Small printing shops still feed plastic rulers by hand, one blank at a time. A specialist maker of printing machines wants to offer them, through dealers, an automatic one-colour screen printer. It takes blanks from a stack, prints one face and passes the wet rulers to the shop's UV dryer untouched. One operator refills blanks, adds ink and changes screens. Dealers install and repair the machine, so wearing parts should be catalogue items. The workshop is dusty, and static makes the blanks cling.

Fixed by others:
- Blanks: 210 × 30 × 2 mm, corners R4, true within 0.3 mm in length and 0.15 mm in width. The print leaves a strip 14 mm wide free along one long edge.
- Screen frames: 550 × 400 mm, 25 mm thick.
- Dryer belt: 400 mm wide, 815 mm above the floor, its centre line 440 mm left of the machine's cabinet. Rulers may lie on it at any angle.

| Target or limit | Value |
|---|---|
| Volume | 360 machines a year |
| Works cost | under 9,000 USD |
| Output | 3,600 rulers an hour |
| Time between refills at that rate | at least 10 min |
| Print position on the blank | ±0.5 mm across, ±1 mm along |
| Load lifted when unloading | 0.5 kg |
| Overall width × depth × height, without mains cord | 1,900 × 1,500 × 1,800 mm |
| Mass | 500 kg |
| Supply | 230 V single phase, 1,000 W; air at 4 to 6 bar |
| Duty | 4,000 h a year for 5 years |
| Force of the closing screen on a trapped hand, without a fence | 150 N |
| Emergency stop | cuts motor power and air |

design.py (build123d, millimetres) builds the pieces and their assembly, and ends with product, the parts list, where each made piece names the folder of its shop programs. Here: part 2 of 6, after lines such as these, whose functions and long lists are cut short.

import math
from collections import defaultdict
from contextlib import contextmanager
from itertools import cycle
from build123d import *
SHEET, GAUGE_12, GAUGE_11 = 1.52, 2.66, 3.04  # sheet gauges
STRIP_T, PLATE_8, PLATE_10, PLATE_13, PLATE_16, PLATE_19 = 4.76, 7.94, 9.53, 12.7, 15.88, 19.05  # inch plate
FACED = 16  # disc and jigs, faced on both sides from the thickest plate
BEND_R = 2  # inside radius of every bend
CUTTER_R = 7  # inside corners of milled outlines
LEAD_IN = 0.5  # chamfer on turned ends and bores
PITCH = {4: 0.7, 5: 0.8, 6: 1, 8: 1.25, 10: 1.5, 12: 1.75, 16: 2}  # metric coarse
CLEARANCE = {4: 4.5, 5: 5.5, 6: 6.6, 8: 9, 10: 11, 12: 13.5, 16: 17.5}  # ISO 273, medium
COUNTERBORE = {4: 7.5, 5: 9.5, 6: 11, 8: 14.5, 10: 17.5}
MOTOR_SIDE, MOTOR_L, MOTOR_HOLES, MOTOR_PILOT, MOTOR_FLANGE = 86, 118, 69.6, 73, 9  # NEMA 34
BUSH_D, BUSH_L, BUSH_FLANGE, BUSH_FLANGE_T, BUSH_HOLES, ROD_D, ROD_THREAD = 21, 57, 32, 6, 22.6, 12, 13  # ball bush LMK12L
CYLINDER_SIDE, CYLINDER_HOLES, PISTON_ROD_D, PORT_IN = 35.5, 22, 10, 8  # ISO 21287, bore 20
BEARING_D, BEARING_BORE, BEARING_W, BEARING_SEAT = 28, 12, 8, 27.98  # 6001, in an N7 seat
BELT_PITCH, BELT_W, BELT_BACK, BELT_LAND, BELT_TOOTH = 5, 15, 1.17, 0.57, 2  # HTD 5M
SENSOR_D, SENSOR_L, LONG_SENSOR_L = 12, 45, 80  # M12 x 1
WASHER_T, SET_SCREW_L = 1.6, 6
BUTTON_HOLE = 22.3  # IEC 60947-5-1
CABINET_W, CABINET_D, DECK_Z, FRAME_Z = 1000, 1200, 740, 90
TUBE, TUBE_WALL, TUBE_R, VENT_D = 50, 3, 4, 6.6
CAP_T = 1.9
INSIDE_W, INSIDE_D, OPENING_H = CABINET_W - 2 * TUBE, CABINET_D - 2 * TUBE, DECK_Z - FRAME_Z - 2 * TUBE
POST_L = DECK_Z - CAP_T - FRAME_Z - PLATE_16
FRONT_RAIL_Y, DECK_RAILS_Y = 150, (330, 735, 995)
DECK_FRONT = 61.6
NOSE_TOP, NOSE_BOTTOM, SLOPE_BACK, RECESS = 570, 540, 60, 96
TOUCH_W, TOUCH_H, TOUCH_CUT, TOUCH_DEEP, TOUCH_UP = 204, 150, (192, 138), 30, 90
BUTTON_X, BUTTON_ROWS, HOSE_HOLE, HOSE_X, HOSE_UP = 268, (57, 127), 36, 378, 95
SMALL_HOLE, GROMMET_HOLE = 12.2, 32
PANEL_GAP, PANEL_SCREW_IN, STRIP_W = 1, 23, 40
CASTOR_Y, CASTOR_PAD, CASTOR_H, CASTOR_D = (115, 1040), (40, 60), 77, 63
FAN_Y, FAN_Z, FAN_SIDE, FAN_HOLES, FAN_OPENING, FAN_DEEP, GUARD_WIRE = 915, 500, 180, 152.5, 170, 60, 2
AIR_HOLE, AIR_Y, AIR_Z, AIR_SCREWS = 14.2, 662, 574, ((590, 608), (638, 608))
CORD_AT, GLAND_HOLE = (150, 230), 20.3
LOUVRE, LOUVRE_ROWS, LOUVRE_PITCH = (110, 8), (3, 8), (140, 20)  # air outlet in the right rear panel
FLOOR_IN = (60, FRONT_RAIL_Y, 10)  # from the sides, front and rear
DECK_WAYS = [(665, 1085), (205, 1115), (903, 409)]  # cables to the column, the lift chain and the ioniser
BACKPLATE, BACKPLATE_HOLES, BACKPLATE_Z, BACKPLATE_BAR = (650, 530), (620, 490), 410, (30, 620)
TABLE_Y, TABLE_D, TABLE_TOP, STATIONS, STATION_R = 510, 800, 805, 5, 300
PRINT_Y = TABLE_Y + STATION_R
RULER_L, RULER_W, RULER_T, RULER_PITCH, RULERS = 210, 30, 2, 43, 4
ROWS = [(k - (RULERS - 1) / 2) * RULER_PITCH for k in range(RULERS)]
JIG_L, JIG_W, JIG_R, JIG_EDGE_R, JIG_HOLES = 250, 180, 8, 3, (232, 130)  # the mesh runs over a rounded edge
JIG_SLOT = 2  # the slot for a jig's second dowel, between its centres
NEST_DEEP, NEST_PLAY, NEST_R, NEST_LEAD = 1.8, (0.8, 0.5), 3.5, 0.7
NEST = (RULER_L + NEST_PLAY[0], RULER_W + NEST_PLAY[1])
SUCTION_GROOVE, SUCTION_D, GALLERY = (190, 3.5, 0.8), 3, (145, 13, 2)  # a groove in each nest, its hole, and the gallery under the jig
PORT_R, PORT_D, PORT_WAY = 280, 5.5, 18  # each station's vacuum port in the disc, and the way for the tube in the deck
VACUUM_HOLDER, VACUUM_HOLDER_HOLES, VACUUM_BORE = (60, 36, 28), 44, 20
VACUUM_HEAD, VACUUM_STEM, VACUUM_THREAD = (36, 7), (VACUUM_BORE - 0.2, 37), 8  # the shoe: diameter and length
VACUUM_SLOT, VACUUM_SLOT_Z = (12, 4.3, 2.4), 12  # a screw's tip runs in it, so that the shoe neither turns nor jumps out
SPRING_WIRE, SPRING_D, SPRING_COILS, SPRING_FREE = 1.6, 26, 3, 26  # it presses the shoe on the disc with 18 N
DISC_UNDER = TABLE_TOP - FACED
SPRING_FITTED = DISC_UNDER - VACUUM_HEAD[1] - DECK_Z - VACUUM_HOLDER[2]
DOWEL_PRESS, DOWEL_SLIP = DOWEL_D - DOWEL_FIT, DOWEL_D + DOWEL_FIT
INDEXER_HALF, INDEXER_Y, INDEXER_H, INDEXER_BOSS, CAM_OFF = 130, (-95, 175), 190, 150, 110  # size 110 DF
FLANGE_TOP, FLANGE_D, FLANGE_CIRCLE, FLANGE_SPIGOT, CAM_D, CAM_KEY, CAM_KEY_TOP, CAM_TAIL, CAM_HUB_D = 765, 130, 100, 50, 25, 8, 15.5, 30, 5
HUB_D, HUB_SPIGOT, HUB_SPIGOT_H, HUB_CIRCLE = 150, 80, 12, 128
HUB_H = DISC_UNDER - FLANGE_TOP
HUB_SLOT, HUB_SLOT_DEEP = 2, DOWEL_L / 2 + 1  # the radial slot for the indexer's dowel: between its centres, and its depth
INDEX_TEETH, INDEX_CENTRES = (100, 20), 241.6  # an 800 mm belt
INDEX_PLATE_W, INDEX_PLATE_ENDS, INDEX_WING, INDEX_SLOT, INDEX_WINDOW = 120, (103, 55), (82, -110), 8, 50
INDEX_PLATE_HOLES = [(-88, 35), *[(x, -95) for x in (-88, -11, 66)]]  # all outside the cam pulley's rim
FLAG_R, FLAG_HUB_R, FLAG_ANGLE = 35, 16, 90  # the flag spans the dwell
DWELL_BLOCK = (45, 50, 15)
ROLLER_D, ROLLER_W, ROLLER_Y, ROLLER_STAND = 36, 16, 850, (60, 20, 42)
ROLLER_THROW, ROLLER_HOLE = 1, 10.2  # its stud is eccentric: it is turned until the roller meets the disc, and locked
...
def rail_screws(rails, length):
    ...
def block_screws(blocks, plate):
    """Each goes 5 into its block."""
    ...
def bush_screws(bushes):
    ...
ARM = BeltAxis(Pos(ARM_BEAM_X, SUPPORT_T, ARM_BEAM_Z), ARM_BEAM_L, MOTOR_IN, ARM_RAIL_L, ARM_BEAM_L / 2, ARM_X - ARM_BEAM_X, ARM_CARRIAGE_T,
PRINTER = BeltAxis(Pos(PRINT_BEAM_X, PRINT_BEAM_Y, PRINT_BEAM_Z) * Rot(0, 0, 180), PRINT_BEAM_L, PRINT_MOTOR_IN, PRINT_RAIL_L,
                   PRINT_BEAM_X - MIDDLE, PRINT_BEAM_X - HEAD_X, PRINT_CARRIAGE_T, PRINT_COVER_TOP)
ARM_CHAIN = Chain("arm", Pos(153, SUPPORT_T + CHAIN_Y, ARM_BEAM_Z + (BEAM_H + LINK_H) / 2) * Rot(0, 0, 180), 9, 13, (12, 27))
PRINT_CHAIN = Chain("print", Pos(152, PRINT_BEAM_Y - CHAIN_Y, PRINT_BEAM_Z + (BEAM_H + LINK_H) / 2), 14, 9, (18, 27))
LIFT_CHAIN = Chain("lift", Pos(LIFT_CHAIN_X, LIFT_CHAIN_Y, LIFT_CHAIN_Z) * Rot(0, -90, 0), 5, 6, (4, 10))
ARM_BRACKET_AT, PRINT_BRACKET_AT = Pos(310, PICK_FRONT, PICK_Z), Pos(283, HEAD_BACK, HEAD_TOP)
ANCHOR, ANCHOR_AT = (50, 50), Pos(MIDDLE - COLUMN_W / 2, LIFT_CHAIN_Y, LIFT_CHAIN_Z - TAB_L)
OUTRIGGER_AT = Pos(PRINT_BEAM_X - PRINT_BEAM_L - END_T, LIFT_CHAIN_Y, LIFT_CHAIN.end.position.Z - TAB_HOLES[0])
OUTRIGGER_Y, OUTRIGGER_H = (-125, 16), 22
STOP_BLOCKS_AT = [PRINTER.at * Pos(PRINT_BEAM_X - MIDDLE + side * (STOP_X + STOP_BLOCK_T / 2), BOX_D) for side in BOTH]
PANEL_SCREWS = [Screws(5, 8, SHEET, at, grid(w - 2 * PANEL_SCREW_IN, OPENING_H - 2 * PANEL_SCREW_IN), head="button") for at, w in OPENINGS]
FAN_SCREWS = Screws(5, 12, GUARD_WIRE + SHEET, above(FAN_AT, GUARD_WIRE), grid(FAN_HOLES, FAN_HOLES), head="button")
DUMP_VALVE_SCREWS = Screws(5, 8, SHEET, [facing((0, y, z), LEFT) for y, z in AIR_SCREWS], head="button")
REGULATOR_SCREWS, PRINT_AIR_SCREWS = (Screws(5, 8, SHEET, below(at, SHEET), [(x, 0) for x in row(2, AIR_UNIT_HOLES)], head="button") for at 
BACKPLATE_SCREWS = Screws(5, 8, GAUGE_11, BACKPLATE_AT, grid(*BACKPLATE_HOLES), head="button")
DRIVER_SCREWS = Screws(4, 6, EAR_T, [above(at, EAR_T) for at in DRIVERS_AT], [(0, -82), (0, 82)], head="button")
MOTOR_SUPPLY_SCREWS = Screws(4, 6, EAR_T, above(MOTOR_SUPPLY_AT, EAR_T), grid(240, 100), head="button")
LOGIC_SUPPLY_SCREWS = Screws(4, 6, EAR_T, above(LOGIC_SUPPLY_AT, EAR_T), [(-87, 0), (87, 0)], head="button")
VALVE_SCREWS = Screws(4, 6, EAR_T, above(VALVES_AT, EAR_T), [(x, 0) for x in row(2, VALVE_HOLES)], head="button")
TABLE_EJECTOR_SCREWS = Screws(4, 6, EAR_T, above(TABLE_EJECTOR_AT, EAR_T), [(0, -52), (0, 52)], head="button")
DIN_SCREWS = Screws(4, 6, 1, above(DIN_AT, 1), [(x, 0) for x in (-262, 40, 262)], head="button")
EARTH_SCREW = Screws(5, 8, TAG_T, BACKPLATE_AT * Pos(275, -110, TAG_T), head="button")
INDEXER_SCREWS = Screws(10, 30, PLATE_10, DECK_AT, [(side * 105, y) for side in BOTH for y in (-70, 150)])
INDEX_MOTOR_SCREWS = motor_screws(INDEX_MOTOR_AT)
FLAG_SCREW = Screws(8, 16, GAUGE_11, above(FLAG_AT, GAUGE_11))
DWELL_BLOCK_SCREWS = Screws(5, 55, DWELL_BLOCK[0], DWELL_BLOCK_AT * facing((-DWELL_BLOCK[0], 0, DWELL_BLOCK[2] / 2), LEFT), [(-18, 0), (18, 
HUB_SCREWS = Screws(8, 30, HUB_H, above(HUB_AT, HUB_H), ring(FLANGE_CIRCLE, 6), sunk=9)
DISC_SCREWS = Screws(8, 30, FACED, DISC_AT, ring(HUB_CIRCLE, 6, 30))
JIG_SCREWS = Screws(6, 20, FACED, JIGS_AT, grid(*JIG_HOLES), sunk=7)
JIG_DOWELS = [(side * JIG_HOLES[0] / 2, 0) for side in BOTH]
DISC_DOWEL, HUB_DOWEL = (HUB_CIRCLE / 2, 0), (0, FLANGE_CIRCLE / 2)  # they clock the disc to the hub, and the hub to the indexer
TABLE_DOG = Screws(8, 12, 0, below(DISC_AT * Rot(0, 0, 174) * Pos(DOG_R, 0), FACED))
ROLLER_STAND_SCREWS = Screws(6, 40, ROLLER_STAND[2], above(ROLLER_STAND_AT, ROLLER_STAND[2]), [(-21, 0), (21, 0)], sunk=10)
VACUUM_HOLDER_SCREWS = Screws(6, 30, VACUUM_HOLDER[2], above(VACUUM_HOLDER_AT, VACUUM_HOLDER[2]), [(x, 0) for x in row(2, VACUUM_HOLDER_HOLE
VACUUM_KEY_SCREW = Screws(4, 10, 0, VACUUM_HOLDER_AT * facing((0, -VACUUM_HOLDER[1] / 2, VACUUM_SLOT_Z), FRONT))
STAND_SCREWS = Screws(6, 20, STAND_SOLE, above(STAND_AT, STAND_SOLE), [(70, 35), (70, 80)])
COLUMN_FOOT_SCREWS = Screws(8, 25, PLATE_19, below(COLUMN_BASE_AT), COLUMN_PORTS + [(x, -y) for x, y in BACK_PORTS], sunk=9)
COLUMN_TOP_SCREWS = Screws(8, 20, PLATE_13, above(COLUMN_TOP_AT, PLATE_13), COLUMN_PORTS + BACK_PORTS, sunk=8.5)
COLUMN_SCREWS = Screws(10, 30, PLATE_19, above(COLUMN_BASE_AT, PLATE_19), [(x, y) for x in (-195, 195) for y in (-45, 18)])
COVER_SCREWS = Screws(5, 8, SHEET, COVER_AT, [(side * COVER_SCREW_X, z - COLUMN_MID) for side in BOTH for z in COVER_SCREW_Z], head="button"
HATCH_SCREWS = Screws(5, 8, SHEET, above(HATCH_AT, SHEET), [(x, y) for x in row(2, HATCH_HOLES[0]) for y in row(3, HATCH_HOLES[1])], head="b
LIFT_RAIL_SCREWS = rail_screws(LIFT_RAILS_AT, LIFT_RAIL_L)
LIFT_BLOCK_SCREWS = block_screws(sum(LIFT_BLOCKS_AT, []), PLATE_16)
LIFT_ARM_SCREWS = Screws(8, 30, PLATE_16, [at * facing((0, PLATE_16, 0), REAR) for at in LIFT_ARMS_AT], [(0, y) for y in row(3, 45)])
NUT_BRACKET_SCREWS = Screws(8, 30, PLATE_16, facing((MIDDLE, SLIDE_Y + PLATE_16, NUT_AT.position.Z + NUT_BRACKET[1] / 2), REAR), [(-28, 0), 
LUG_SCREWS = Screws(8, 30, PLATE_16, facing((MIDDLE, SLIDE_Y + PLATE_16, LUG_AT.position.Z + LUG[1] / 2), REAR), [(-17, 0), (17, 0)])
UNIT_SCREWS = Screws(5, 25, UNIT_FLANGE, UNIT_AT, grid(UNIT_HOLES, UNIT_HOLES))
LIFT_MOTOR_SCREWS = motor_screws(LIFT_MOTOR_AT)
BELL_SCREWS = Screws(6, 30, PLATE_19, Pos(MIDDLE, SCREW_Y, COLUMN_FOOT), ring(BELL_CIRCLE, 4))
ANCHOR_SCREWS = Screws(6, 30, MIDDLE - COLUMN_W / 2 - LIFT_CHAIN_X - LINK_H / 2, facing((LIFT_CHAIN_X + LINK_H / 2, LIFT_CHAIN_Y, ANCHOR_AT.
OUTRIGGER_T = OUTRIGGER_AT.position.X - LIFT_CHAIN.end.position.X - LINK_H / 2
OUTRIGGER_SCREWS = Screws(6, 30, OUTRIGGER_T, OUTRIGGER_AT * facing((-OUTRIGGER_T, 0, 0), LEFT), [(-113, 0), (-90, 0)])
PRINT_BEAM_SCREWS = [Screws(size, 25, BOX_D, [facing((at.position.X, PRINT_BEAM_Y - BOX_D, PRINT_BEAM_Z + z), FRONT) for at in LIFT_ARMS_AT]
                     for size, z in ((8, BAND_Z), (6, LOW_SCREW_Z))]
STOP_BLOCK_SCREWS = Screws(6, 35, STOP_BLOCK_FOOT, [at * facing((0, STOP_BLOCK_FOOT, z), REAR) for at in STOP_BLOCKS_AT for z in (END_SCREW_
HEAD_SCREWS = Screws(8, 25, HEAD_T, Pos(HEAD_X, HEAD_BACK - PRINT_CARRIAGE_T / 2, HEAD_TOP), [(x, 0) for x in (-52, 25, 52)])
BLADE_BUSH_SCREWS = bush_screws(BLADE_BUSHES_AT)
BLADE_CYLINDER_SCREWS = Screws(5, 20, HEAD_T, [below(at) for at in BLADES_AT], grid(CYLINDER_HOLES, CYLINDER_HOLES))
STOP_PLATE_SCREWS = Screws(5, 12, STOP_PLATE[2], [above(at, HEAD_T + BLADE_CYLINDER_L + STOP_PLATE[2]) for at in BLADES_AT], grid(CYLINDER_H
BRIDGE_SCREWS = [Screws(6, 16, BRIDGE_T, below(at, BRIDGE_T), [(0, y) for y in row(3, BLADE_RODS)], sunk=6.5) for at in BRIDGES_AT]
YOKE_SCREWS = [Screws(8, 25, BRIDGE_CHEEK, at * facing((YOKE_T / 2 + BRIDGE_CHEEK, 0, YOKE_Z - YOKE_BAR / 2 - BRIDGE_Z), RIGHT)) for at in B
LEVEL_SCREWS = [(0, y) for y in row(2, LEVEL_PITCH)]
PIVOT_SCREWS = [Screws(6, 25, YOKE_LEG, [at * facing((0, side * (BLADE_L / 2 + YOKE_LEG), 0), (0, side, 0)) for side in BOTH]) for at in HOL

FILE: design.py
BLADE_HOLES = [(y, -(HOLDER_STEP + HOLDER_DOWN) / 2) for y in row(*BLADE_SCREWS)]
BLADE_CLAMP_SCREWS = [Screws(4, length, t + STRIP_T, at * facing((t + STRIP_T - BLADE_T / 2, 0, 0), RIGHT), BLADE_HOLES, head="button") for at, t, length in zip(HOLDERS_AT, (BLADE_T, SHEET), (20, 12))]
GUARD_SCREWS = Screws(4, 10, SHEET, [GUARD_AT * facing((side * (HEAD_W / 2 + SHEET), 0, -HEAD_T / 2), (side, 0, 0)) for side in BOTH], [(30, 0), (GUARD_L - 15, 0)], head="button")
PRINT_BRACKET_SCREWS = Screws(5, 12, GAUGE_11, PRINT_BRACKET_AT * Pos(0, -32, GAUGE_11), [(-12, 0), (12, 0)], head="button")
HANGER_SCREWS = Screws(8, 25, HANGER_T + WASHER_T, [at * facing((0, HANGER_T + WASHER_T, 0), REAR) for at in HANGERS_AT], [(0, side * BAND_Z) for side in BOTH])
SCREEN_ARM_SCREWS = Screws(6, 30, HANGER_T, [at * facing((0, HANGER_T, MESH_Z - PRINT_BEAM_Z), REAR) for at in HANGERS_AT], [(0, -5), (0, -32)])
SIDE_SET_L, REAR_SET_L, REAR_SET_GAP = 30, 45, PRINT_BEAM_Y - PRINT_Y - SCREEN_W / 2  # the register screws, with their tips on the frame
SIDE_SET_SCREWS = Screws(6, SIDE_SET_L, 0, [at * facing((SIDE_SET_L - SCREEN_PLAY, 0, REGISTER_Z), RIGHT) for at in SCREEN_ARMS_AT])
REAR_SET_AT = [at * facing((-side * HANGER_STOPS / 2, REAR_SET_L - REAR_SET_GAP, MESH_Z + REGISTER_Z - PRINT_BEAM_Z), REAR) for at, side in zip(HANGERS_AT, BOTH)]

SUPPORT_FACE = facing((SUPPORT_W / 2, 0, 0), FRONT)
BEAM_SCREWS = Screws(8, 30, SUPPORT_T, SUPPORT_FACE * Pos(0, ARM_BEAM_Z), grid(SUPPORT_W - 2 * SUPPORT_SCREW_IN, 2 * BAND_Z))
GUSSET_SCREWS = Screws(6, 25, SUPPORT_T, SUPPORT_FACE * Pos(0, 811), grid(SUPPORT_W - GUSSET_T, 50), sunk=7)
SUPPORT_SCREWS = Screws(8, 25, SUPPORT_T, SUPPORT_FACE * Pos(0, DECK_Z + FOOT_T / 2), [(x, 0) for x in row(3, 55)], sunk=9)
SOLE_SCREWS = Screws(6, 30, FOOT_T, [below(at, FOOT_T) for at in GUSSETS_AT], [(0, -50), (0, -90)], sunk=7)
SUPPORT_FOOT_SCREWS = Screws(10, 30, FOOT_T, above(SUPPORT_FOOT_AT, FOOT_T), [(x, y) for x in (-3, 39) for y in (62, 132)], sunk=1)
PICK_ARM_SCREWS = Screws(8, 20, PICK_T, Pos(ARM_X, PICK_FRONT + ARM_CARRIAGE_T / 2 + 1, PICK_Z + PICK_T), [(-48, 0), (48, 0)], sunk=9)
PICK_BUSH_SCREWS = bush_screws(PICK_BUSHES_AT)
PICK_CYLINDER_SCREWS = Screws(5, 16, PICK_T, above(PICK_AT, PICK_T), grid(CYLINDER_HOLES, CYLINDER_HOLES), sunk=7)
CROSSHEAD_SCREWS = Screws(6, 25, CROSSHEAD[2], above(CROSSHEAD_AT, CROSSHEAD[2]), [(0, y) for y in row(3, PICK_RODS)])
CUP_PLATE_SCREWS = Screws(6, 16, PLATE_8, [below(at, PICK_Z - CUP_PLATE_Z) for at in PICK_BUSHES_AT])
DISTRIBUTOR_SCREWS = Screws(4, 25, 18, above(DISTRIBUTOR_AT, 18), [(-12, 0), (12, 0)])
EJECTOR_SCREWS = Screws(4, 45, EJECTOR[2], above(EJECTOR_AT, EJECTOR[2]), [(14, 7), (66, 7)])
ARM_BRACKET_SCREWS = Screws(5, 12, GAUGE_11, ARM_BRACKET_AT * facing((0, -GAUGE_11, PICK_T / 2), FRONT), [(-13, 0), (13, 0)], head="button")

UPRIGHT_HOLES = [(UPRIGHT_T / 2, side * 23) for side in BOTH]
UPRIGHT_SCREWS = Screws(8, 25, FEEDER_BASE[2], [below(at, FEEDER_BASE[2]) for at in UPRIGHTS_AT], UPRIGHT_HOLES, sunk=9)
TOP_BAR_SCREWS = Screws(6, 20, TOP_BAR_T, [above(at, UPRIGHT_H + TOP_BAR_T) for at in UPRIGHTS_AT], UPRIGHT_HOLES, sunk=7)
FEEDER_SCREWS = Screws(8, 20, FEEDER_BASE[2], above(GANTRY_AT, FEEDER_BASE[2]), [(-76, 27), (59, 27), (59, -27), (134, 27)], sunk=9)
TIE_SCREWS = Screws(6, 25, PLATE_16, FEEDER * Pos(0, 0, DECK_Z + PLATE_16), [(-192, -396), (-212, -367)])
JACK_SCREW = Screws(6, 30, 30 - PLATE_16, FEEDER * Pos(-236, -333, DECK_Z + 30))  # it stands proud, with its tip on the deck
FEED_RAIL_SCREWS = rail_screws(FEED_RAILS_AT, FEED_RAIL_L)
FEED_BLOCK_SCREWS = block_screws(FEED_BLOCKS_AT, SHOE_T)
SHOE_SCREWS = Screws(6, 30, PLATE_19, [below(at, PLATE_19) for at in SHOES_AT], [(-SHOE_T / 2, side * 27) for side in BOTH])
FEED_CYLINDER_SCREWS = Screws(6, 20, FEEDER_BASE[2], below(GANTRY_AT), grid(FEED_CYLINDER_HOLES, FEED_CYLINDER_HOLES), sunk=9)
FEED_ROD_SCREW = Screws(8, 35, PLATE_19, FEEDER * Pos(GANTRY_X, GANTRY_Y, MAGAZINE_TOP))
GUIDE_SCREWS = Screws(4, 25, PLATE_19, [above(at, PLATE_19) for at in GUIDES_AT], [((GUIDE_X[1] - GUIDE_X[2]) / 2, y) for y in row(3, GUIDE_PITCH)])
CHUTE_BAR_SCREWS = Screws(4, 25, PLATE_19, [above(at, PLATE_19) for at in CHUTE_BARS_AT], [(-40, 0), (40, 0)])
COMB_SCREWS = Screws(4, 12, SHEET + GAUGE_12, below(COMB_AT * Pos(0, DOG_Y)), [(-8, 0), (8, 0)])
DOG_SCREW = Screws(6, 25, DOG[1], MAGAZINE_AT * facing((0, DOG_Y + DOG[1] / 2, SHIFT_Z - MAGAZINE_Z), REAR))
SHIFT_CYLINDER_SCREWS = Screws(6, 20, SHIFT_BRACKET[1], above(SHIFT_NOSE_AT, SHIFT_BRACKET[1]), grid(COMB_CYLINDER_HOLES, COMB_CYLINDER_HOLES))
SHIFT_BRACKET_SCREWS = Screws(6, 30, PLATE_19, below(SHIFT_BRACKET_AT * Pos(0, SHIFT_BRACKET[1] / 2), PLATE_19), [(x, 0) for x in row(2, SHIFT_BRACKET_HOLES)])
PINCH_CYLINDER_SCREWS = Screws(6, 20, PINCH_BRACKET[2], PINCH_BRACKET_AT, grid(COMB_CYLINDER_HOLES, COMB_CYLINDER_HOLES))
PINCH_BRACKET_SCREWS = Screws(6, 25, PINCH_BRACKET[2], MAGAZINE_AT * facing((0, PRONG_Y + PINCH_BRACKET[2], PLATE_19 / 2), REAR), [(x, 0) for x in row(2, sum(PRONG_X))])
PINCH_DOG_SCREWS = Screws(4, 12, STRIP_T, below(PINCH_AT * Pos(0, PINCH_Y[1] - PINCH_TAIL / 2)), [(-8, 0), (8, 0)])


# ---------------------------------------------------------------- features, for use inside a BuildPart
def block(x, y, z, mode=Mode.ADD):
    """A box between those limits."""
    with Locations((min(x), min(y), min(z))):
        Box(abs(x[1] - x[0]), abs(y[1] - y[0]), abs(z[1] - z[0]), align=Align.MIN, mode=mode)


def about(size):
    return -size / 2, size / 2


def rounds(d, z, points=((0, 0),), mode=Mode.ADD):
    """Upright cylinders between two heights."""
    with Locations(*[(x, y, min(z)) for x, y in points]):
        Cylinder(d / 2, abs(z[1] - z[0]), align=ON, mode=mode)


def bore(d, depth, *places, at=HERE):
    """Holes into the faces at those places; at is where the piece stands."""
    with Locations(*[at.inverse() * place for place in places]):
        Cylinder(d / 2, depth, align=UNDER, mode=CUT)


def tap(size, thread, *places, at=HERE, pitch=None):
    """Tapped holes: the thread at its major diameter, and the drill two pitches deeper."""
    pitch = pitch or PITCH[size]
    bore(size, thread, *places, at=at)
    bore(size - pitch, thread + 2 * pitch, *places, at=at)


def clear_for(at, *sets):
    """Clearance holes and counterbores for those screws."""
    for screws in sets:
        bore(CLEARANCE[screws.size], screws.grip, *screws.places, at=at)
        if screws.sunk:
            bore(COUNTERBORE[screws.size], screws.sunk, *screws.places, at=at)


def tap_for(at, *sets, through=0):
    """Tapped holes for those screws: blind, or through a wall that thick."""
    for screws in sets:
        mouths = [above(place, -screws.grip) for place in screws.places]
        if through:
            bore(screws.size, through, *mouths, at=at)
        else:
            tap(screws.size, screws.thread, *mouths, at=at)


def bent(points, thickness):
    """The section of a bent sheet: one face runs through the points, and the metal lies to its left."""
    corners = [Vector(*point) for point in points]
    ways = [(b - a).normalized() for a, b in zip(corners, corners[1:])]
    sides = [Vector(-way.Y, way.X) for way in (ways[0], *ways, ways[-1])]
    others = [corner + (a + b) * (thickness / (1 + a.dot(b))) for corner, a, b in zip(corners, sides, sides[1:])]
    with BuildSketch() as section:
        Polygon(*others[::-1], *corners, align=None)
        for corner, other, a, b in zip(corners[1:], others[1:], ways, ways[1:]):
            outer, inner = (corner, other) if a.cross(b).Z > 0 else (other, corner)
            fillet(section.vertices().sort_by_distance(outer)[0], BEND_R + thickness)
            fillet(section.vertices().sort_by_distance(inner)[0], BEND_R)
    return section.sketch


def turned(outline):
    """Revolves a half section of (diameter, z) or (diameter, z, chamfer) about z."""
    with BuildSketch(Plane.XZ) as half:
        Polygon(*[(corner[0] / 2, corner[1]) for corner in outline], align=None)
        for d, z, size in (corner for corner in outline if len(corner) == 3):
            chamfer(half.vertices().sort_by_distance((d / 2, z))[0], size)
    revolve(half.sketch, Axis.Z)


def tube(length, plane, side=TUBE, wall=TUBE_WALL, radius=TUBE_R):
    """A length of square tube about the origin."""
    with BuildSketch(plane) as section:
        RectangleRounded(side, side, radius)
        RectangleRounded(side - 2 * wall, side - 2 * wall, radius - wall, mode=CUT)
    extrude(section.sketch, length / 2, both=True)


# ---------------------------------------------------------------- cabinet
def make_post():
    with BuildPart() as post:
        tube(POST_L, Plane.XY)
        bore(VENT_D, TUBE_WALL, facing((0, TUBE / 2, 0), REAR))  # lets the air out in welding and curing
    return post.part


def make_mid_post():
    with BuildPart() as post:
        tube(OPENING_H, Plane.XY)
        bore(VENT_D, TUBE_WALL, facing((0, TUBE / 2, 0), REAR))  # vent
    return post.part


def make_side_rail():
    with BuildPart() as rail:
        tube(INSIDE_D, Plane.YZ)
        bore(VENT_D, TUBE_WALL, facing((0, 0, -TUBE / 2), DOWN))  # vent
    return rail.part


def make_cross_rail():
    with BuildPart() as rail:
        tube(INSIDE_W, Plane.YZ)
        bore(VENT_D, TUBE_WALL, facing((0, -TUBE / 2, 0), FRONT))  # vent
    return rail.part


def make_backplate_bar():
    with BuildPart() as bar:
        Box(*BACKPLATE_BAR, STRIP_T, align=UNDER)
        tap_for(BACKPLATE_BARS_AT[0], BACKPLATE_SCREWS, through=STRIP_T)
    return bar.part


def make_post_cap():
    with BuildPart() as cap:
        with BuildSketch():
            RectangleRounded(TUBE, TUBE, TUBE_R)
        extrude(amount=CAP_T)
    return cap.part


def make_foot_plate():
    with BuildPart() as plate:
        with BuildSketch():
            RectangleRounded(TUBE, TUBE, TUBE_R)
            Circle(16 / 2, mode=CUT)  # M16, for the levelling foot
        extrude(amount=PLATE_16)
    return plate.part


def make_castor_pad():
    with BuildPart() as pad:
        with BuildSketch():
            RectangleRounded(*CASTOR_PAD, TUBE_R)
            Circle(12 / 2, mode=CUT)  # M12, for the castor's stem
        extrude(amount=PLATE_13)
    return pad.part


def make_panel_strip():
    with BuildPart() as strip:  # stands behind each upright edge of a panel
        with BuildSketch():
            Rectangle(STRIP_W, OPENING_H)
            with Locations(*[(PANEL_SCREW_IN - STRIP_W / 2, y) for y in about(OPENING_H - 2 * PANEL_SCREW_IN)]):
                Circle(PANEL_SCREWS[0].size / 2, mode=CUT)
        extrude(amount=-STRIP_T)
    return strip.part


def make_cheek():
    with BuildPart() as cheek:
        Box(FRONT_RAIL_Y - TUBE / 2 - TUBE, OPENING_H, SHEET, align=ON)
    return cheek.part

def make_deck():
    with BuildPart() as deck:
        block(about(INSIDE_W), (DECK_FRONT - TABLE_Y, CABINET_D - TUBE - TABLE_Y), (-PLATE_10, 0))
        bore(INDEXER_BOSS + 0.6, PLATE_10, HERE)
        bore(BELL_WAY, PLATE_10, Pos(0, SCREW_Y - TABLE_Y))
        bore(PORT_WAY, PLATE_10, VACUUM_HOLDER_AT, at=DECK_AT)
        bore(HOSE_HOLE, PLATE_10, *[Pos(*point, DECK_Z) for point in DECK_WAYS], at=DECK_AT)  # cable ways
        clear_for(DECK_AT, INDEXER_SCREWS)
        tap_for(DECK_AT, ROLLER_STAND_SCREWS, VACUUM_HOLDER_SCREWS, STAND_SCREWS, COLUMN_SCREWS, SUPPORT_FOOT_SCREWS, FEEDER_SCREWS, TIE_SCREWS, through=PLATE_10)
        bore(STACK_SPIGOT[0], PLATE_10, Pos(*POST_AT, DECK_Z), at=DECK_AT)  # reamed, for the ioniser's post
    return deck.part


def make_control_panel():
    nose = NOSE_BOTTOM - NOSE_TOP
    with BuildPart() as panel:
        extrude(Plane.YZ * bent([(SLOPE_BACK, DECK_Z - NOSE_TOP), (0, 0), (0, nose), (RECESS, nose)], SHEET), INSIDE_W / 2, both=True)
        with Locations(NOSE_AT.inverse() * TOUCH_AT):
            Box(*TOUCH_CUT, 4 * SHEET, mode=CUT)
        bore(BUTTON_HOLE, SHEET, SWITCH_AT, LAMP_AT, START_AT, STOP_AT, at=NOSE_AT)
        bore(GROMMET_HOLE, SHEET, *HOSES_AT, at=NOSE_AT)
    return panel.part


def make_front_panel():
    with BuildPart() as panel:
        lap = FRONT_RAIL_Y - RECESS - 5  # under the front rail
        extrude(Plane.YZ * bent([(0, NOSE_BOTTOM - FRAME_Z + 2 * SHEET), (0, 0), (lap, 0)], SHEET), INSIDE_W / 2, both=True)
        bore(BUTTON_HOLE, SHEET, SOCKET_PLACE, at=FRONT_PANEL_AT)
        bore(SMALL_HOLE, SHEET, FUSE_PLACE, PEDAL_PLACE, at=FRONT_PANEL_AT)
    return panel.part


def make_floor():
    with BuildPart() as floor:
        Box(CABINET_W - 2 * FLOOR_IN[0], CABINET_D - FLOOR_IN[1] - FLOOR_IN[2], SHEET, align=UNDER)
    return floor.part


def panel_blank(opening):
    """A panel for that opening, with its four screw holes."""
    at, width = OPENINGS[opening]
    with BuildSketch() as outline:
        RectangleRounded(width - 2 * PANEL_GAP, OPENING_H - 2 * PANEL_GAP, 2)
    extrude(outline.sketch, -SHEET)
    clear_for(at, PANEL_SCREWS[opening])


def make_side_panel():
    with BuildPart() as panel:
        panel_blank(0)
    return panel.part


def make_fan_panel():
    with BuildPart() as panel:
        panel_blank(1)
        bore(FAN_OPENING, SHEET, FAN_AT, at=LEFT_BAYS[1])
        bore(AIR_HOLE, SHEET, AIR_AT, at=LEFT_BAYS[1])
        clear_for(LEFT_BAYS[1], FAN_SCREWS, DUMP_VALVE_SCREWS)
    return panel.part


def make_air_panel():
    with BuildPart() as panel:  # the air is set, shut off and drained outside the cabinet
        panel_blank(2)
        bore(BUTTON_HOLE, SHEET, RESET_AT, at=RIGHT_BAYS[0])
        bore(GROMMET_HOLE, SHEET, AIR_WAY_AT, at=RIGHT_BAYS[0])
        clear_for(RIGHT_BAYS[0], REGULATOR_SCREWS, PRINT_AIR_SCREWS)
    return panel.part


def make_vent_panel():
    with BuildPart() as panel:
        panel_blank(3)
        with BuildSketch():
            with GridLocations(*LOUVRE_PITCH, *LOUVRE_ROWS):
                SlotOverall(*LOUVRE)
        extrude(amount=-SHEET, mode=CUT)
    return panel.part


def make_rear_panel():
    with BuildPart() as panel:
        panel_blank(4)
        bore(GLAND_HOLE, SHEET, GLAND_AT, at=REAR_BAY)
    return panel.part


def make_backplate():
    with BuildPart() as plate:
        with BuildSketch():
            RectangleRounded(*BACKPLATE, 5)
        extrude(amount=-GAUGE_11)
        clear_for(BACKPLATE_AT, BACKPLATE_SCREWS)
        tap_for(BACKPLATE_AT, DRIVER_SCREWS, MOTOR_SUPPLY_SCREWS, LOGIC_SUPPLY_SCREWS, VALVE_SCREWS, TABLE_EJECTOR_SCREWS, DIN_SCREWS, EARTH_SCREW, through=GAUGE_11)
    return plate.part


# ---------------------------------------------------------------- table
def make_index_motor_plate():
    top, end, half, (step, wing) = -INDEX_PLATE_ENDS[0], INDEX_CENTRES + INDEX_PLATE_ENDS[1], INDEX_PLATE_W / 2, INDEX_WING
    with BuildPart() as plate:
        with BuildSketch() as outline:
            Polygon((top, half), (top, wing), (step, wing), (step, -half), (end, -half), (end, half), align=None)
            fillet(outline.vertices(), 8)
            Circle(INDEX_WINDOW / 2, mode=CUT)
            with Locations((INDEX_CENTRES, 0)):
                Circle(MOTOR_PILOT / 2 + 0.15, mode=CUT)
            with Locations(*INDEX_PLATE_HOLES):  # slots, to tighten the belt
                SlotCenterToCenter(INDEX_SLOT, CLEARANCE[8], mode=CUT)
        extrude(amount=PLATE_10)
        tap_for(INDEX_PLATE_AT, INDEX_MOTOR_SCREWS, through=PLATE_10)
    return plate.part


def make_dwell_flag():
    with BuildPart() as flag:
        with BuildSketch():
            with BuildLine():
                rim = CenterArc((0, 0), FLAG_R, -FLAG_ANGLE / 2, FLAG_ANGLE)
                Polyline(rim @ 1, (0, 0), rim @ 0)
            make_face()
            Circle(FLAG_HUB_R)
        extrude(amount=GAUGE_11)
        clear_for(FLAG_AT, FLAG_SCREW)
    return flag.part


def make_dwell_block():
    with BuildPart() as holder:
        block((-DWELL_BLOCK[0], 0), about(DWELL_BLOCK[1]), (0, DWELL_BLOCK[2]))
        bore(SENSOR_D, SENSOR_L, DWELL_SENSOR_AT, at=DWELL_BLOCK_AT)  # M12 x 1
        clear_for(DWELL_BLOCK_AT, DWELL_BLOCK_SCREWS)
    return holder.part


def make_hub():
    top, socket, spigot = HUB_H + HUB_SPIGOT_H, FLANGE_SPIGOT, HUB_SPIGOT - 0.04
    with BuildPart() as hub:
        turned([(socket, 0, LEAD_IN), (HUB_D, 0, 1), (HUB_D, HUB_H, 1), (spigot, HUB_H), (spigot, top, 1), (socket, top, LEAD_IN)])
        clear_for(HUB_AT, HUB_SCREWS)
        tap_for(HUB_AT, DISC_SCREWS, through=HUB_H)
        rounds(DOWEL_PRESS, (0, HUB_H), [DISC_DOWEL], CUT)
        with BuildSketch():  # the indexer's spigot centres the hub; its dowel bears on the slot's flanks only
            with Locations(HUB_DOWEL):
                SlotCenterToCenter(HUB_SLOT, DOWEL_SLIP, rotation=90)
        extrude(amount=HUB_SLOT_DEEP, mode=CUT)
        chamfer(hub.edges(Select.LAST).group_by(Axis.Z)[0], LEAD_IN)
    return hub.part


def make_disc():
    with BuildPart() as disc:
        rounds(TABLE_D, (-FACED, 0))
        bore(HUB_SPIGOT, FACED, HERE)
        clear_for(DISC_AT, DISC_SCREWS)
        tap_for(DISC_AT, JIG_SCREWS, TABLE_DOG, through=FACED)
        bore(DOWEL_SLIP, FACED, Pos(*DISC_DOWEL))
        bore(DOWEL_PRESS, FACED, *[at * Pos(x, y, -FACED) for at in JIGS_AT for x, y in JIG_DOWELS], at=DISC_AT)
        rounds(PORT_D, (-FACED, 0), ring(2 * PORT_R, STATIONS, 90), CUT)  # vacuum ports
    return disc.part


def make_jig():
    with BuildPart() as jig:
        with BuildSketch():
            RectangleRounded(JIG_L, JIG_W, JIG_R)
        extrude(amount=-FACED)
        fillet(jig.edges().group_by(Axis.Z)[-1], JIG_EDGE_R)
        with BuildSketch():
            with GridLocations(0, RULER_PITCH, 1, RULERS):
                RectangleRounded(*NEST, NEST_R)
        extrude(amount=-NEST_DEEP, mode=CUT)
        chamfer([edge for nest in jig.faces().filter_by(Plane.XY).sort_by(Axis.Z)[-1].inner_wires() for edge in nest.edges()], NEST_LEAD)
        with BuildSketch(Plane.XY.offset(-NEST_DEEP)):
            with GridLocations(0, RULER_PITCH, 1, RULERS):
                SlotOverall(*SUCTION_GROOVE[:2])
        extrude(amount=-SUCTION_GROOVE[2], mode=CUT)
        with BuildSketch(Plane.XY.offset(-FACED)):  # the disc closes the gallery, and has its port under it
            SlotOverall(*GALLERY[:2], rotation=90)
        extrude(amount=GALLERY[2], mode=CUT)
        rounds(SUCTION_D, (-FACED, 0), [(0, y) for y in ROWS], CUT)
        clear_for(JIGS_AT[0], JIG_SCREWS)
        rounds(DOWEL_SLIP, (-FACED, 0), JIG_DOWELS[:1], CUT)  # a slip fit, so that jigs can be changed
        with BuildSketch():  # the first dowel places the jig; the second bears on the slot's flanks only
            with Locations(JIG_DOWELS[1]):
                SlotCenterToCenter(JIG_SLOT, DOWEL_SLIP)
        extrude(amount=-FACED, mode=CUT)
    return jig.part


def make_vacuum_holder():
    with BuildPart() as holder:
        Box(*VACUUM_HOLDER, align=ON)
        rounds(VACUUM_BORE, (0, VACUUM_HOLDER[2]), mode=CUT)
        clear_for(VACUUM_HOLDER_AT, VACUUM_HOLDER_SCREWS)
        tap_for(VACUUM_HOLDER_AT, VACUUM_KEY_SCREW, through=VACUUM_HOLDER[1] / 2)
    return holder.part


def make_vacuum_shoe():
    """Its face is z = 0. The disc slides on it, and brings one port over it at each step."""
    (head, thick), (stem, length), way = VACUUM_HEAD, VACUUM_STEM, 6 - PITCH[6]
    with BuildPart() as shoe:
        turned([(way, -thick - length), (stem, -thick - length, 1), (stem, -thick), (head, -thick), (head, 0, 1), (way, 0)])
        bore(6, VACUUM_THREAD, below(HERE, thick + length))  # M6, for the fitting
        with BuildSketch(Plane(facing((0, -stem / 2, DECK_Z + VACUUM_SLOT_Z - DISC_UNDER), FRONT, UP))):
            SlotOverall(*VACUUM_SLOT[:2])
        extrude(amount=-VACUUM_SLOT[2], mode=CUT)
    return shoe.part


def make_vacuum_spring():
    with BuildPart() as spring:  # a coil spring, as fitted
        rounds(SPRING_D, (0, SPRING_FITTED))
        rounds(SPRING_D - 2 * SPRING_WIRE, (0, SPRING_FITTED), mode=CUT)
    return spring.part


def make_roller_stand():
    with BuildPart() as stand:
        Box(*ROLLER_STAND, align=ON)
        clear_for(ROLLER_STAND_AT, ROLLER_STAND_SCREWS)
        bore(ROLLER_HOLE, ROLLER_STAND[1], ROLLER_AT, at=ROLLER_STAND_AT)
    return stand.part


def make_sensor_stand():
    with BuildPart() as stand:
        block((0, STAND_W), (0, STAND_D), (0, STAND_SOLE))
        block((0, STAND_WALL), (0, STAND_D), (0, STAND_H))
        clear_for(STAND_AT, STAND_SCREWS)
        bore(SENSOR_D, STAND_WALL, facing((STAND_WALL, *STAND_EYE), RIGHT))  # M12 x 1
    return stand.part


# ---------------------------------------------------------------- column
def make_column_base():
    with BuildPart() as base:
        with BuildSketch():
            RectangleRounded(COLUMN_W, COLUMN_D, COLUMN_R)
        extrude(amount=PLATE_19)
        rounds(UNIT_PILOT + 0.04, (0, PLATE_19), [(0, SCREW_Y - COLUMN_Y)], CUT)
        bore(HOSE_HOLE, PLATE_19, Pos(*DECK_WAYS[0], COLUMN_FOOT), at=COLUMN_BASE_AT)
        clear_for(COLUMN_BASE_AT, COLUMN_FOOT_SCREWS, COLUMN_SCREWS, BELL_SCREWS)
        tap_for(COLUMN_BASE_AT, UNIT_SCREWS, through=PLATE_19)
    return base.part


def make_column_top():
    with BuildPart() as top:
        with BuildSketch():
            RectangleRounded(COLUMN_W, COLUMN_D, COLUMN_R)
        extrude(amount=PLATE_13)
        rounds(16, (0, PLATE_13), [(0, SCREW_Y - COLUMN_Y)], CUT)  # M16, for the stop rod
        clear_for(COLUMN_TOP_AT, COLUMN_TOP_SCREWS)
    return top.part


def column_side(side):
    """One extrusion serves both sides; its fin carries the front cover."""
    at, front = COLUMN_SIDES_AT[side > 0], -COLUMN_D / 2
    with BuildPart() as profile:
        with BuildSketch() as section:
            with Locations((side * SIDE_T / 2, 0)):
                Rectangle(SIDE_T, COLUMN_D)
            fillet(section.vertices().group_by(Axis.X)[-1 if side > 0 else 0], COLUMN_R)
            with Locations((side * SIDE_T / 2, 0)):
                RectangleRounded(SIDE_T - 2 * SIDE_WALL, SIDE_VOID, 3, mode=CUT)
            with Locations((-side * SIDE_FIN / 2, front + SHEET + SIDE_FIN_T / 2)):
                Rectangle(SIDE_FIN, SIDE_FIN_T)
            with Locations(*[(side * SIDE_T, y) for y in row(2, SEAM_PITCH)]):
                Rectangle(2 * SEAM, SEAM, mode=CUT)
        extrude(amount=COLUMN_H / 2, both=True)
        tap_for(at, COLUMN_FOOT_SCREWS, COLUMN_TOP_SCREWS)
        tap_for(at, COVER_SCREWS, through=SIDE_FIN_T)
        tap_for(at, ANCHOR_SCREWS, through=SIDE_WALL)
    return profile.part


def make_left_column_side():
    return column_side(-1)


def make_right_column_side():
    return column_side(1)


def make_column_back():
    with BuildPart() as back:
        Box(COLUMN_IN, COLUMN_H, PLATE_16, align=UNDER)
        with BuildSketch():
            with Locations((0, HATCH_Z - COLUMN_MID)):
                RectangleRounded(*HATCH, COLUMN_R)
        extrude(amount=-PLATE_16, mode=CUT)
        tap_for(BACK_AT, LIFT_RAIL_SCREWS, through=PLATE_16)
        tap_for(BACK_AT, COLUMN_FOOT_SCREWS, COLUMN_TOP_SCREWS, HATCH_SCREWS)
        bore(SENSOR_D, SENSOR_L, LIFT_SENSOR_AT, at=BACK_AT)  # M12 x 1
        bore(LIFT_WAY_D, PLATE_16, facing((LIFT_WAY[0], BACK_Y, LIFT_WAY[1]), FRONT), at=BACK_AT)
    return back.part


def make_column_hatch():
    with BuildPart() as hatch:
        with BuildSketch():
            RectangleRounded(HATCH[0] + 2 * HATCH_LAP, HATCH[1] + 2 * HATCH_LAP, SLOT_R)
        extrude(amount=SHEET)
        clear_for(HATCH_AT, HATCH_SCREWS)
    return hatch.part


def make_column_cover():
    with BuildPart() as cover:
        with BuildSketch():
            Rectangle(COLUMN_IN - 0.6, COLUMN_H - 0.6)
            with Locations(*[(side * SLOT_X, sum(SLOT_Z) / 2 - COLUMN_MID) for side in BOTH]):
                RectangleRounded(SLOT_W, SLOT_Z[1] - SLOT_Z[0], SLOT_R, mode=CUT)
        extrude(amount=-SHEET)
        clear_for(COVER_AT, COVER_SCREWS)
    return cover.part


def make_lift_slide():
    with BuildPart() as slide:
        with BuildSketch():
            RectangleRounded(SLIDE_W, SLIDE_H, 6)
            RectangleRounded(*SLIDE_WINDOW, 15, mode=CUT)
        extrude(amount=-PLATE_16)
        clear_for(SLIDE_AT, LIFT_BLOCK_SCREWS, LIFT_ARM_SCREWS, NUT_BRACKET_SCREWS, LUG_SCREWS)
        bore(SENSOR_D, SENSOR_L, LIFT_OFF_SWITCH_AT, at=SLIDE_AT)  # M12 x 1
    return slide.part


def make_lift_arm():
    with BuildPart() as arm:
        block(about(LIFT_ARM_T), (PRINT_BEAM_Y - SLIDE_Y, 0), about(LIFT_ARM_H))
        tap_for(LIFT_ARMS_AT[0], LIFT_ARM_SCREWS, *PRINT_BEAM_SCREWS)
    return arm.part


def make_nut_bracket():
    with BuildPart() as bracket:
        block(about(NUT_BRACKET[0]), (-BRACKET_NOSE, SLIDE_Y - SCREW_Y), (0, NUT_BRACKET[1]))
        chamfer(bracket.edges().filter_by(Axis.Z).group_by(Axis.Y)[0], 8)
        rounds(NUT_D + 0.1, (0, NUT_BRACKET[1]), mode=CUT)  # the nut's barrel slides in it
        tap(SHOULDER_THREAD[0], SHOULDER_THREAD[1] + 2, *SHOULDER_SCREWS_AT, at=NUT_AT)
        tap_for(NUT_AT, NUT_BRACKET_SCREWS)
    return bracket.part


def make_stop_lug():
    with BuildPart() as lug:  # runs between the two pairs of nuts on the stop rod
        block(about(LUG[0]), (-LUG[1] + 5, SLIDE_Y - SCREW_Y), (0, LUG[1]))
        chamfer(lug.edges().filter_by(Axis.Z).group_by(Axis.Y)[0], 8)
        rounds(CLEARANCE[16], (0, LUG[1]), mode=CUT)
        tap_for(LUG_AT, LUG_SCREWS)
    return lug.part


def make_motor_bell():
    (flange, thick), (recess, sunk), (inside, deep), top = BELL_FLANGE, BELL_RECESS, BELL_BORE, BELL_H + BELL_SPIGOT
    with BuildPart() as bell:
        turned([(recess, 0, LEAD_IN), (flange, 0, 1), (flange, thick), (BELL_D, thick), (BELL_D, BELL_H, 1), (UNIT_PILOT, BELL_H), (UNIT_PILOT, top, LEAD_IN),
                (BELL_NECK, top), (BELL_NECK, deep), (inside, deep), (inside, sunk), (recess, sunk)])
        tap_for(LIFT_MOTOR_AT, LIFT_MOTOR_SCREWS, through=thick)
        tap_for(LIFT_MOTOR_AT, BELL_SCREWS)
        bore(BELL_KEY_HOLE, BELL_D / 2, facing((BELL_D / 2, 0, COUPLING[2] + COUPLING_SCREWS[1][1]), RIGHT))  # to the coupling's upper set screw
    return bell.part


def make_chain_anchor():
    with BuildPart() as anchor:
        block((-ANCHOR_SCREWS.grip, 0), about(ANCHOR[0]), (0, ANCHOR[1]))
        clear_for(ANCHOR_AT, ANCHOR_SCREWS)
        tap_for(ANCHOR_AT, LIFT_CHAIN.fixed_screws)
    return anchor.part


def make_chain_outrigger():
    with BuildPart() as bar:
        block((-OUTRIGGER_T, 0), OUTRIGGER_Y, about(OUTRIGGER_H))
        clear_for(OUTRIGGER_AT, OUTRIGGER_SCREWS)
        tap_for(OUTRIGGER_AT, LIFT_CHAIN.moving_screws)
    return bar.part


# ---------------------------------------------------------------- belt axes
def beam_section():
    """Two boxes and a web, with a lip above and below. The belt runs between the boxes and the rail sits on the lower one."""
    with BuildSketch() as section:
        Polygon((WEB_Y[0], 0), (WEB_Y[1], 0), (WEB_Y[1], WEB_H / 2), (BOX_D, WEB_H / 2), (BOX_D, BEAM_H / 2 - LIP_T), (BEAM_D, BEAM_H / 2 - LIP_T),
                (BEAM_D, BEAM_H / 2), (0, BEAM_H / 2), (0, RECESS_H / 2), (WEB_Y[0], RECESS_H / 2 - RECESS_SLOPE), align=None)
        fillet(section.vertices().sort_by_distance((0, BEAM_H / 2))[0], BEAM_R)
        with Locations((sum(VOID_Y) / 2, sum(VOID_Z) / 2)):
            Rectangle(VOID_Y[1] - VOID_Y[0], VOID_Z[1] - VOID_Z[0], mode=CUT)
        mirror(about=Plane.XZ)
    return section.sketch


def beam(axis, chain):
    """The features that both beams have."""
    extrude(Plane.YZ * beam_section(), axis.length, dir=RIGHT)
    with BuildSketch(Plane.XZ) as slot:  # the idler is drawn along it
        SlotCenterPoint((0, 0), (IDLER_IN + IDLER_TAKE_UP, 0), IDLER_SLOT)
    extrude(slot.sketch, -WEB_Y[1], mode=CUT)
    bore(MOTOR_PILOT + 0.1, PILOT_DEEP, below(axis.motor), at=axis.at)
    bore(SHAFT_HOLE, WEB_Y[1], below(axis.motor), at=axis.at)
    tap_for(axis.at, axis.motor_screws, axis.rail_screws, axis.end_screws)
    tap_for(axis.at, chain.fixed_screws, through=BEAM_H / 2 - VOID_Z[1])


def make_arm_beam():
    with BuildPart() as bar:
        beam(ARM, ARM_CHAIN)
        tap_for(ARM.at, BEAM_SCREWS, through=VOID_Y[0])
        bore(BEAM_SCREWS.size, VOID_Y[0], *[facing((SPARE_X - ARM_BEAM_X, 0, side * BAND_Z), FRONT) for side in BOTH])  # to set the beam further out
    return bar.part

def make_print_beam():
    with BuildPart() as bar:
        beam(PRINTER, PRINT_CHAIN)
        clear_for(PRINTER.at, *PRINT_BEAM_SCREWS)
        tap_for(PRINTER.at, HANGER_SCREWS, through=VOID_Y[0])
        tap_for(PRINTER.at, STOP_BLOCK_SCREWS)
    return bar.part


def end_plate(axis, end):
    at = axis.ends[end]
    with BuildPart() as plate:
        block((0, END_T), (-END_LIP, END_D), about(BEAM_H + 2 * END_LIP))
        clear_for(at, axis.end_screws, axis.tension_screw)
        tap_for(at, axis.cover_screws)
        if axis is ARM:
            bore(6, END_T, facing((0, BUFFER_Y, BUFFER_Z), LEFT))  # M6 for the buffer
            if end:
                bore(SENSOR_D, END_T, facing((0, BUFFER_Y, SWITCH_Z), LEFT))  # M12 x 1 for the home switch
        else:
            tap_for(at, OUTRIGGER_SCREWS, through=END_T)
    return plate.part


def make_arm_idler_end():
    return end_plate(ARM, 0)


def make_arm_motor_end():
    return end_plate(ARM, 1)


def make_print_idler_end():
    return end_plate(PRINTER, 0)


def make_print_motor_end():
    return end_plate(PRINTER, 1)


def beam_cover(axis):
    """Shuts the beam's open side and its underside; the carriage stands out of the slot on top."""
    low = -BEAM_H / 2 - END_LIP - BEND_R
    with BuildPart() as cover:
        extrude(Plane.YZ * bent([(END_D, axis.cover_top), (END_D, low), (BEAM_D, low)], SHEET), axis.length / 2 + END_T, both=True)
        clear_for(axis.cover, axis.cover_screws)
    return cover.part


def make_arm_cover():
    return beam_cover(ARM)


def make_print_cover():
    return beam_cover(PRINTER)


def make_idler_shaft():
    seat, neck, stud = BELT_Y - IDLER_W / 2 - WEB_Y[1], IDLER_SLOT - 0.2, -STUB_NECK - STUB_STUD
    end, relief = seat + IDLER_W - 0.1, -STUB_NECK - STUB_RELIEF[1]
    with BuildPart() as shaft:  # its stud is M12
        turned([(0, stud), (12, stud, 1.2), (12, relief), (STUB_RELIEF[0], relief), (STUB_RELIEF[0], -STUB_NECK), (neck, -STUB_NECK, LEAD_IN), (neck, 0),
                (STUB_FLANGE, 0), (STUB_FLANGE, STUB_FLANGE_T), (STUB_COLLAR, STUB_FLANGE_T), (STUB_COLLAR, seat), (BEARING_BORE, seat), (BEARING_BORE, end, LEAD_IN), (0, end)])
        tap(ARM.idler_screw.size, ARM.idler_screw.thread, Pos(0, 0, end))
        tap_for(above(ARM.idler, WEB_Y[1]), ARM.tension_screw)
    return shaft.part


def make_tension_washer():
    d, t = TENSION_WASHER
    with BuildPart() as washer:
        turned([(CLEARANCE[12], 0), (d, 0), (d, t, 2), (CLEARANCE[12], t)])
    return washer.part


def make_belt_clamp():
    """z = 0 is the top of its pads, over the middle of the belt."""
    with BuildPart() as clamp:
        block(about(CLAMP_L), (-JAW_W / 2, CARRIAGE_Y - BELT_Y), (CLAMP_LOW - CLAMP_TOP, 0))
        block(about(CLAMP_L), about(CLAMP_CHANNEL), (-CLAMP_LAND, 0), CUT)
        with BuildSketch(Plane.XY.offset(-CLAMP_LAND)):  # grooves for the teeth of the belt's two ends
            with GridLocations(BELT_PITCH, 0, CLAMP_GROOVES, 1):
                SlotCenterToCenter(BELT_W, GROOVE_W, rotation=90)
        extrude(amount=-GROOVE_DEEP, mode=CUT)
        clear_for(ARM.clamp, ARM.jaw_screws)
        tap_for(ARM.clamp, ARM.clamp_screws)
    return clamp.part


def make_belt_jaw():
    with BuildPart() as jaw:
        Box(CLAMP_L, JAW_W, GAUGE_12, align=ON)
        tap_for(ARM.clamp, ARM.jaw_screws, through=GAUGE_12)
    return jaw.part


# ---------------------------------------------------------------- print head and screen
def make_print_carriage():
    with BuildPart() as plate:
        block(about(CARRIAGE_W), (0, PRINT_CARRIAGE_T), (CARRIAGE_LOW, HEAD_Z - PRINT_BEAM_Z))
        clear_for(PRINTER.carriage, PRINTER.block_screws, PRINTER.clamp_screws)
        tap_for(PRINTER.carriage, HEAD_SCREWS)
    return plate.part


def make_stop_block():
    (near, far), (low, step, high) = STOP_BLOCK_OUT, STOP_BLOCK_Z
    knee = (near, WEB_H / 2 - 2 * near)  # clears the belt
    with BuildPart() as stop:
        with BuildSketch(Plane.YZ) as outline:
            Polygon((near, low), (far, low), (far, step), (STOP_BLOCK_FOOT, step), (STOP_BLOCK_FOOT, high), (0, high), (0, WEB_H / 2), knee, align=None)
            fillet([outline.vertices().sort_by_distance(corner)[0] for corner in ((STOP_BLOCK_FOOT, step), knee)], CUTTER_R - 3)
        extrude(amount=STOP_BLOCK_T / 2, both=True)
        bore(6, STOP_BLOCK_T, facing((STOP_BLOCK_T / 2, BUFFER_Y - BOX_D, BUFFER_Z), RIGHT))  # M6, for the buffer
        bore(SENSOR_D, STOP_BLOCK_T, facing((STOP_BLOCK_T / 2, BUFFER_Y - BOX_D, SWITCH_Z), RIGHT))  # M12 x 1
        clear_for(STOP_BLOCKS_AT[0], STOP_BLOCK_SCREWS)
    return stop.part


def tee(root_w, root, back, width, end):
    """The outline of an arm with a wide root: y runs from back over root to end."""
    with BuildSketch() as outline:
        with Locations((0, (back + root) / 2)):
            Rectangle(root_w, abs(back - root))
        with Locations((0, (back + end) / 2)):
            Rectangle(width, abs(back - end))
        fillet([v for v in outline.vertices() if abs(v.Y - root) < 0.01 and abs(v.X) < width / 2 + 0.01], CUTTER_R)
    return outline.sketch


def make_head_plate():
    back = HEAD_BACK - PRINT_Y
    with BuildPart() as plate:
        extrude(tee(CARRIAGE_W, back - HEAD_ROOT, back, HEAD_W, HEAD_FRONT - PRINT_Y), HEAD_T)
        rounds(ROD_D + 1, (0, HEAD_T), [(side * BLADE_X, y) for side in BOTH for y in row(3, BLADE_RODS)], CUT)
        clear_for(HEAD_AT, HEAD_SCREWS, BLADE_CYLINDER_SCREWS)
        tap_for(HEAD_AT, BLADE_BUSH_SCREWS, PRINT_BRACKET_SCREWS, through=HEAD_T)
        tap_for(HEAD_AT, GUARD_SCREWS)
    return plate.part


def make_head_guard():
    half = HEAD_W / 2 + SHEET
    with BuildPart() as guard:
        extrude(bent([(-half, GUARD_L), (-half, 0), (half, 0)], SHEET), GUARD_H, dir=DOWN)
        clear_for(GUARD_AT, GUARD_SCREWS)
    return guard.part


def make_head_guard_side():
    with BuildPart() as side:  # welded on, as the brake can't close so deep a U
        block((HEAD_W / 2, HEAD_W / 2 + SHEET), (SHEET, GUARD_L), (-GUARD_H, 0))
        clear_for(GUARD_AT, GUARD_SCREWS)
    return side.part


def make_depth_stop_plate():
    with BuildPart() as plate:
        Box(*STOP_PLATE, align=ON)
        chamfer(plate.edges().filter_by(Axis.Z), 4)
        rounds(PISTON_ROD_D + 1, (0, STOP_PLATE[2]), [(side * BLADE_X, 0) for side in BOTH], CUT)
        clear_for(STOP_PLATE_AT, STOP_PLATE_SCREWS)
    return plate.part


def make_depth_knob():
    with BuildPart() as knob:
        turned([(0, 0), (DEPTH_KNOB_D, 0, 3), (DEPTH_KNOB_D, DEPTH_KNOB_H - DEPTH_KNOB_CONE), (DEPTH_KNOB_TOP, DEPTH_KNOB_H, 1), (0, DEPTH_KNOB_H)])
        tap(8, DEPTH_THREAD, below(HERE))
    return knob.part


def guide_rod(length):
    with BuildPart() as rod:
        turned([(0, 0), (ROD_D - 0.01, 0, LEAD_IN), (ROD_D - 0.01, length, LEAD_IN), (0, length)])
        tap(6, ROD_THREAD, below(HERE), Pos(0, 0, length))
    return rod.part


def make_blade_rod():
    return guide_rod(BLADE_ROD_L)


def make_blade_bridge():
    inner, outer = YOKE_T / 2, YOKE_T / 2 + BRIDGE_CHEEK
    with BuildPart() as bridge:
        block((-inner, outer), about(BRIDGE_L), (-BRIDGE_T, 0))
        block((inner, outer), about(BRIDGE_L), (YOKE_Z - YOKE_BAR - BRIDGE_Z, 0))
        rounds(6, (-BRIDGE_T, 0), LEVEL_SCREWS, CUT)  # M6, for the levelling screws
        clear_for(BRIDGES_AT[0], BRIDGE_SCREWS[0], YOKE_SCREWS[0])
    return bridge.part


def make_blade_yoke():
    with BuildPart() as yoke:
        with BuildSketch(Plane.YZ) as outline:
            Rectangle(BLADE_L + 2 * YOKE_LEG, YOKE_H, align=(Align.CENTER, Align.MAX))
            with Locations((0, -YOKE_BAR)):
                Rectangle(BLADE_L, YOKE_H, align=(Align.CENTER, Align.MAX), mode=CUT)
            fillet(outline.vertices().group_by(Axis.Y)[1], YOKE_R)
            chamfer(outline.vertices().group_by(Axis.Y)[-1], YOKE_R)
        extrude(amount=YOKE_T / 2, both=True)
        clear_for(YOKES_AT[0], PIVOT_SCREWS[0])
        tap_for(YOKES_AT[0], YOKE_SCREWS[0], through=YOKE_T)
    return yoke.part


def make_blade_holder():
    with BuildPart() as holder:
        block(about(HOLDER_T), about(HOLDER_L), (-HOLDER_DOWN, HOLDER_UP))
        block((-BLADE_T / 2, HOLDER_T), about(HOLDER_L), (-HOLDER_DOWN, -HOLDER_STEP), CUT)
        tap_for(HOLDERS_AT[0], PIVOT_SCREWS[0])
        tap_for(HOLDERS_AT[0], BLADE_CLAMP_SCREWS[0], through=HOLDER_T)
    return holder.part


BLADE_FACE = facing((-BLADE_T / 2, 0, -HOLDER_STEP), RIGHT)  # in a holder: the corner of the rebate, z out of its wall


def blade_holes(depth):
    rounds(CLEARANCE[4], (0, depth), [(x, y + HOLDER_STEP) for x, y in BLADE_HOLES], CUT)


def make_blade_strip():
    with BuildPart() as strip:
        block(about(BLADE_STRIP_L), (HOLDER_STEP - HOLDER_DOWN, -0.5), (0, STRIP_T))
        blade_holes(STRIP_T)
    return strip.part


def make_squeegee():
    with BuildPart() as blade:  # bought, cut to length and punched
        block(about(SQUEEGEE_L), (-BLADE_H, 0), (0, BLADE_T))
        blade_holes(BLADE_T)
    return blade.part


def make_flood_bar():
    lip = (-FLOOD_H - FLOOD_LIP * math.cos(math.radians(FLOOD_ANGLE)), -FLOOD_LIP * math.sin(math.radians(FLOOD_ANGLE)))
    with BuildPart() as bar:
        extrude(Plane.YZ * bent([lip, (-FLOOD_H, 0), (0, 0)], SHEET), BLADE_STRIP_L / 2, both=True)
        blade_holes(SHEET)
    return bar.part


def make_print_chain_bracket():
    top, reach = PRINT_CHAIN.end.position.Z - LINK_H / 2 - HEAD_TOP, PRINT_BEAM_Y - CHAIN_Y + LINK_W / 2 + 3 - HEAD_BACK
    with BuildPart() as bracket:
        extrude(Plane.YZ * bent([(-HEAD_ROOT, 0), (0, 0), (0, top - GAUGE_11), (reach, top - GAUGE_11)], GAUGE_11), BRACKET_W / 2, both=True)
        clear_for(PRINT_BRACKET_AT, PRINT_BRACKET_SCREWS)
        tap_for(PRINT_BRACKET_AT, PRINT_CHAIN.moving_screws, through=GAUGE_11)
    return bracket.part
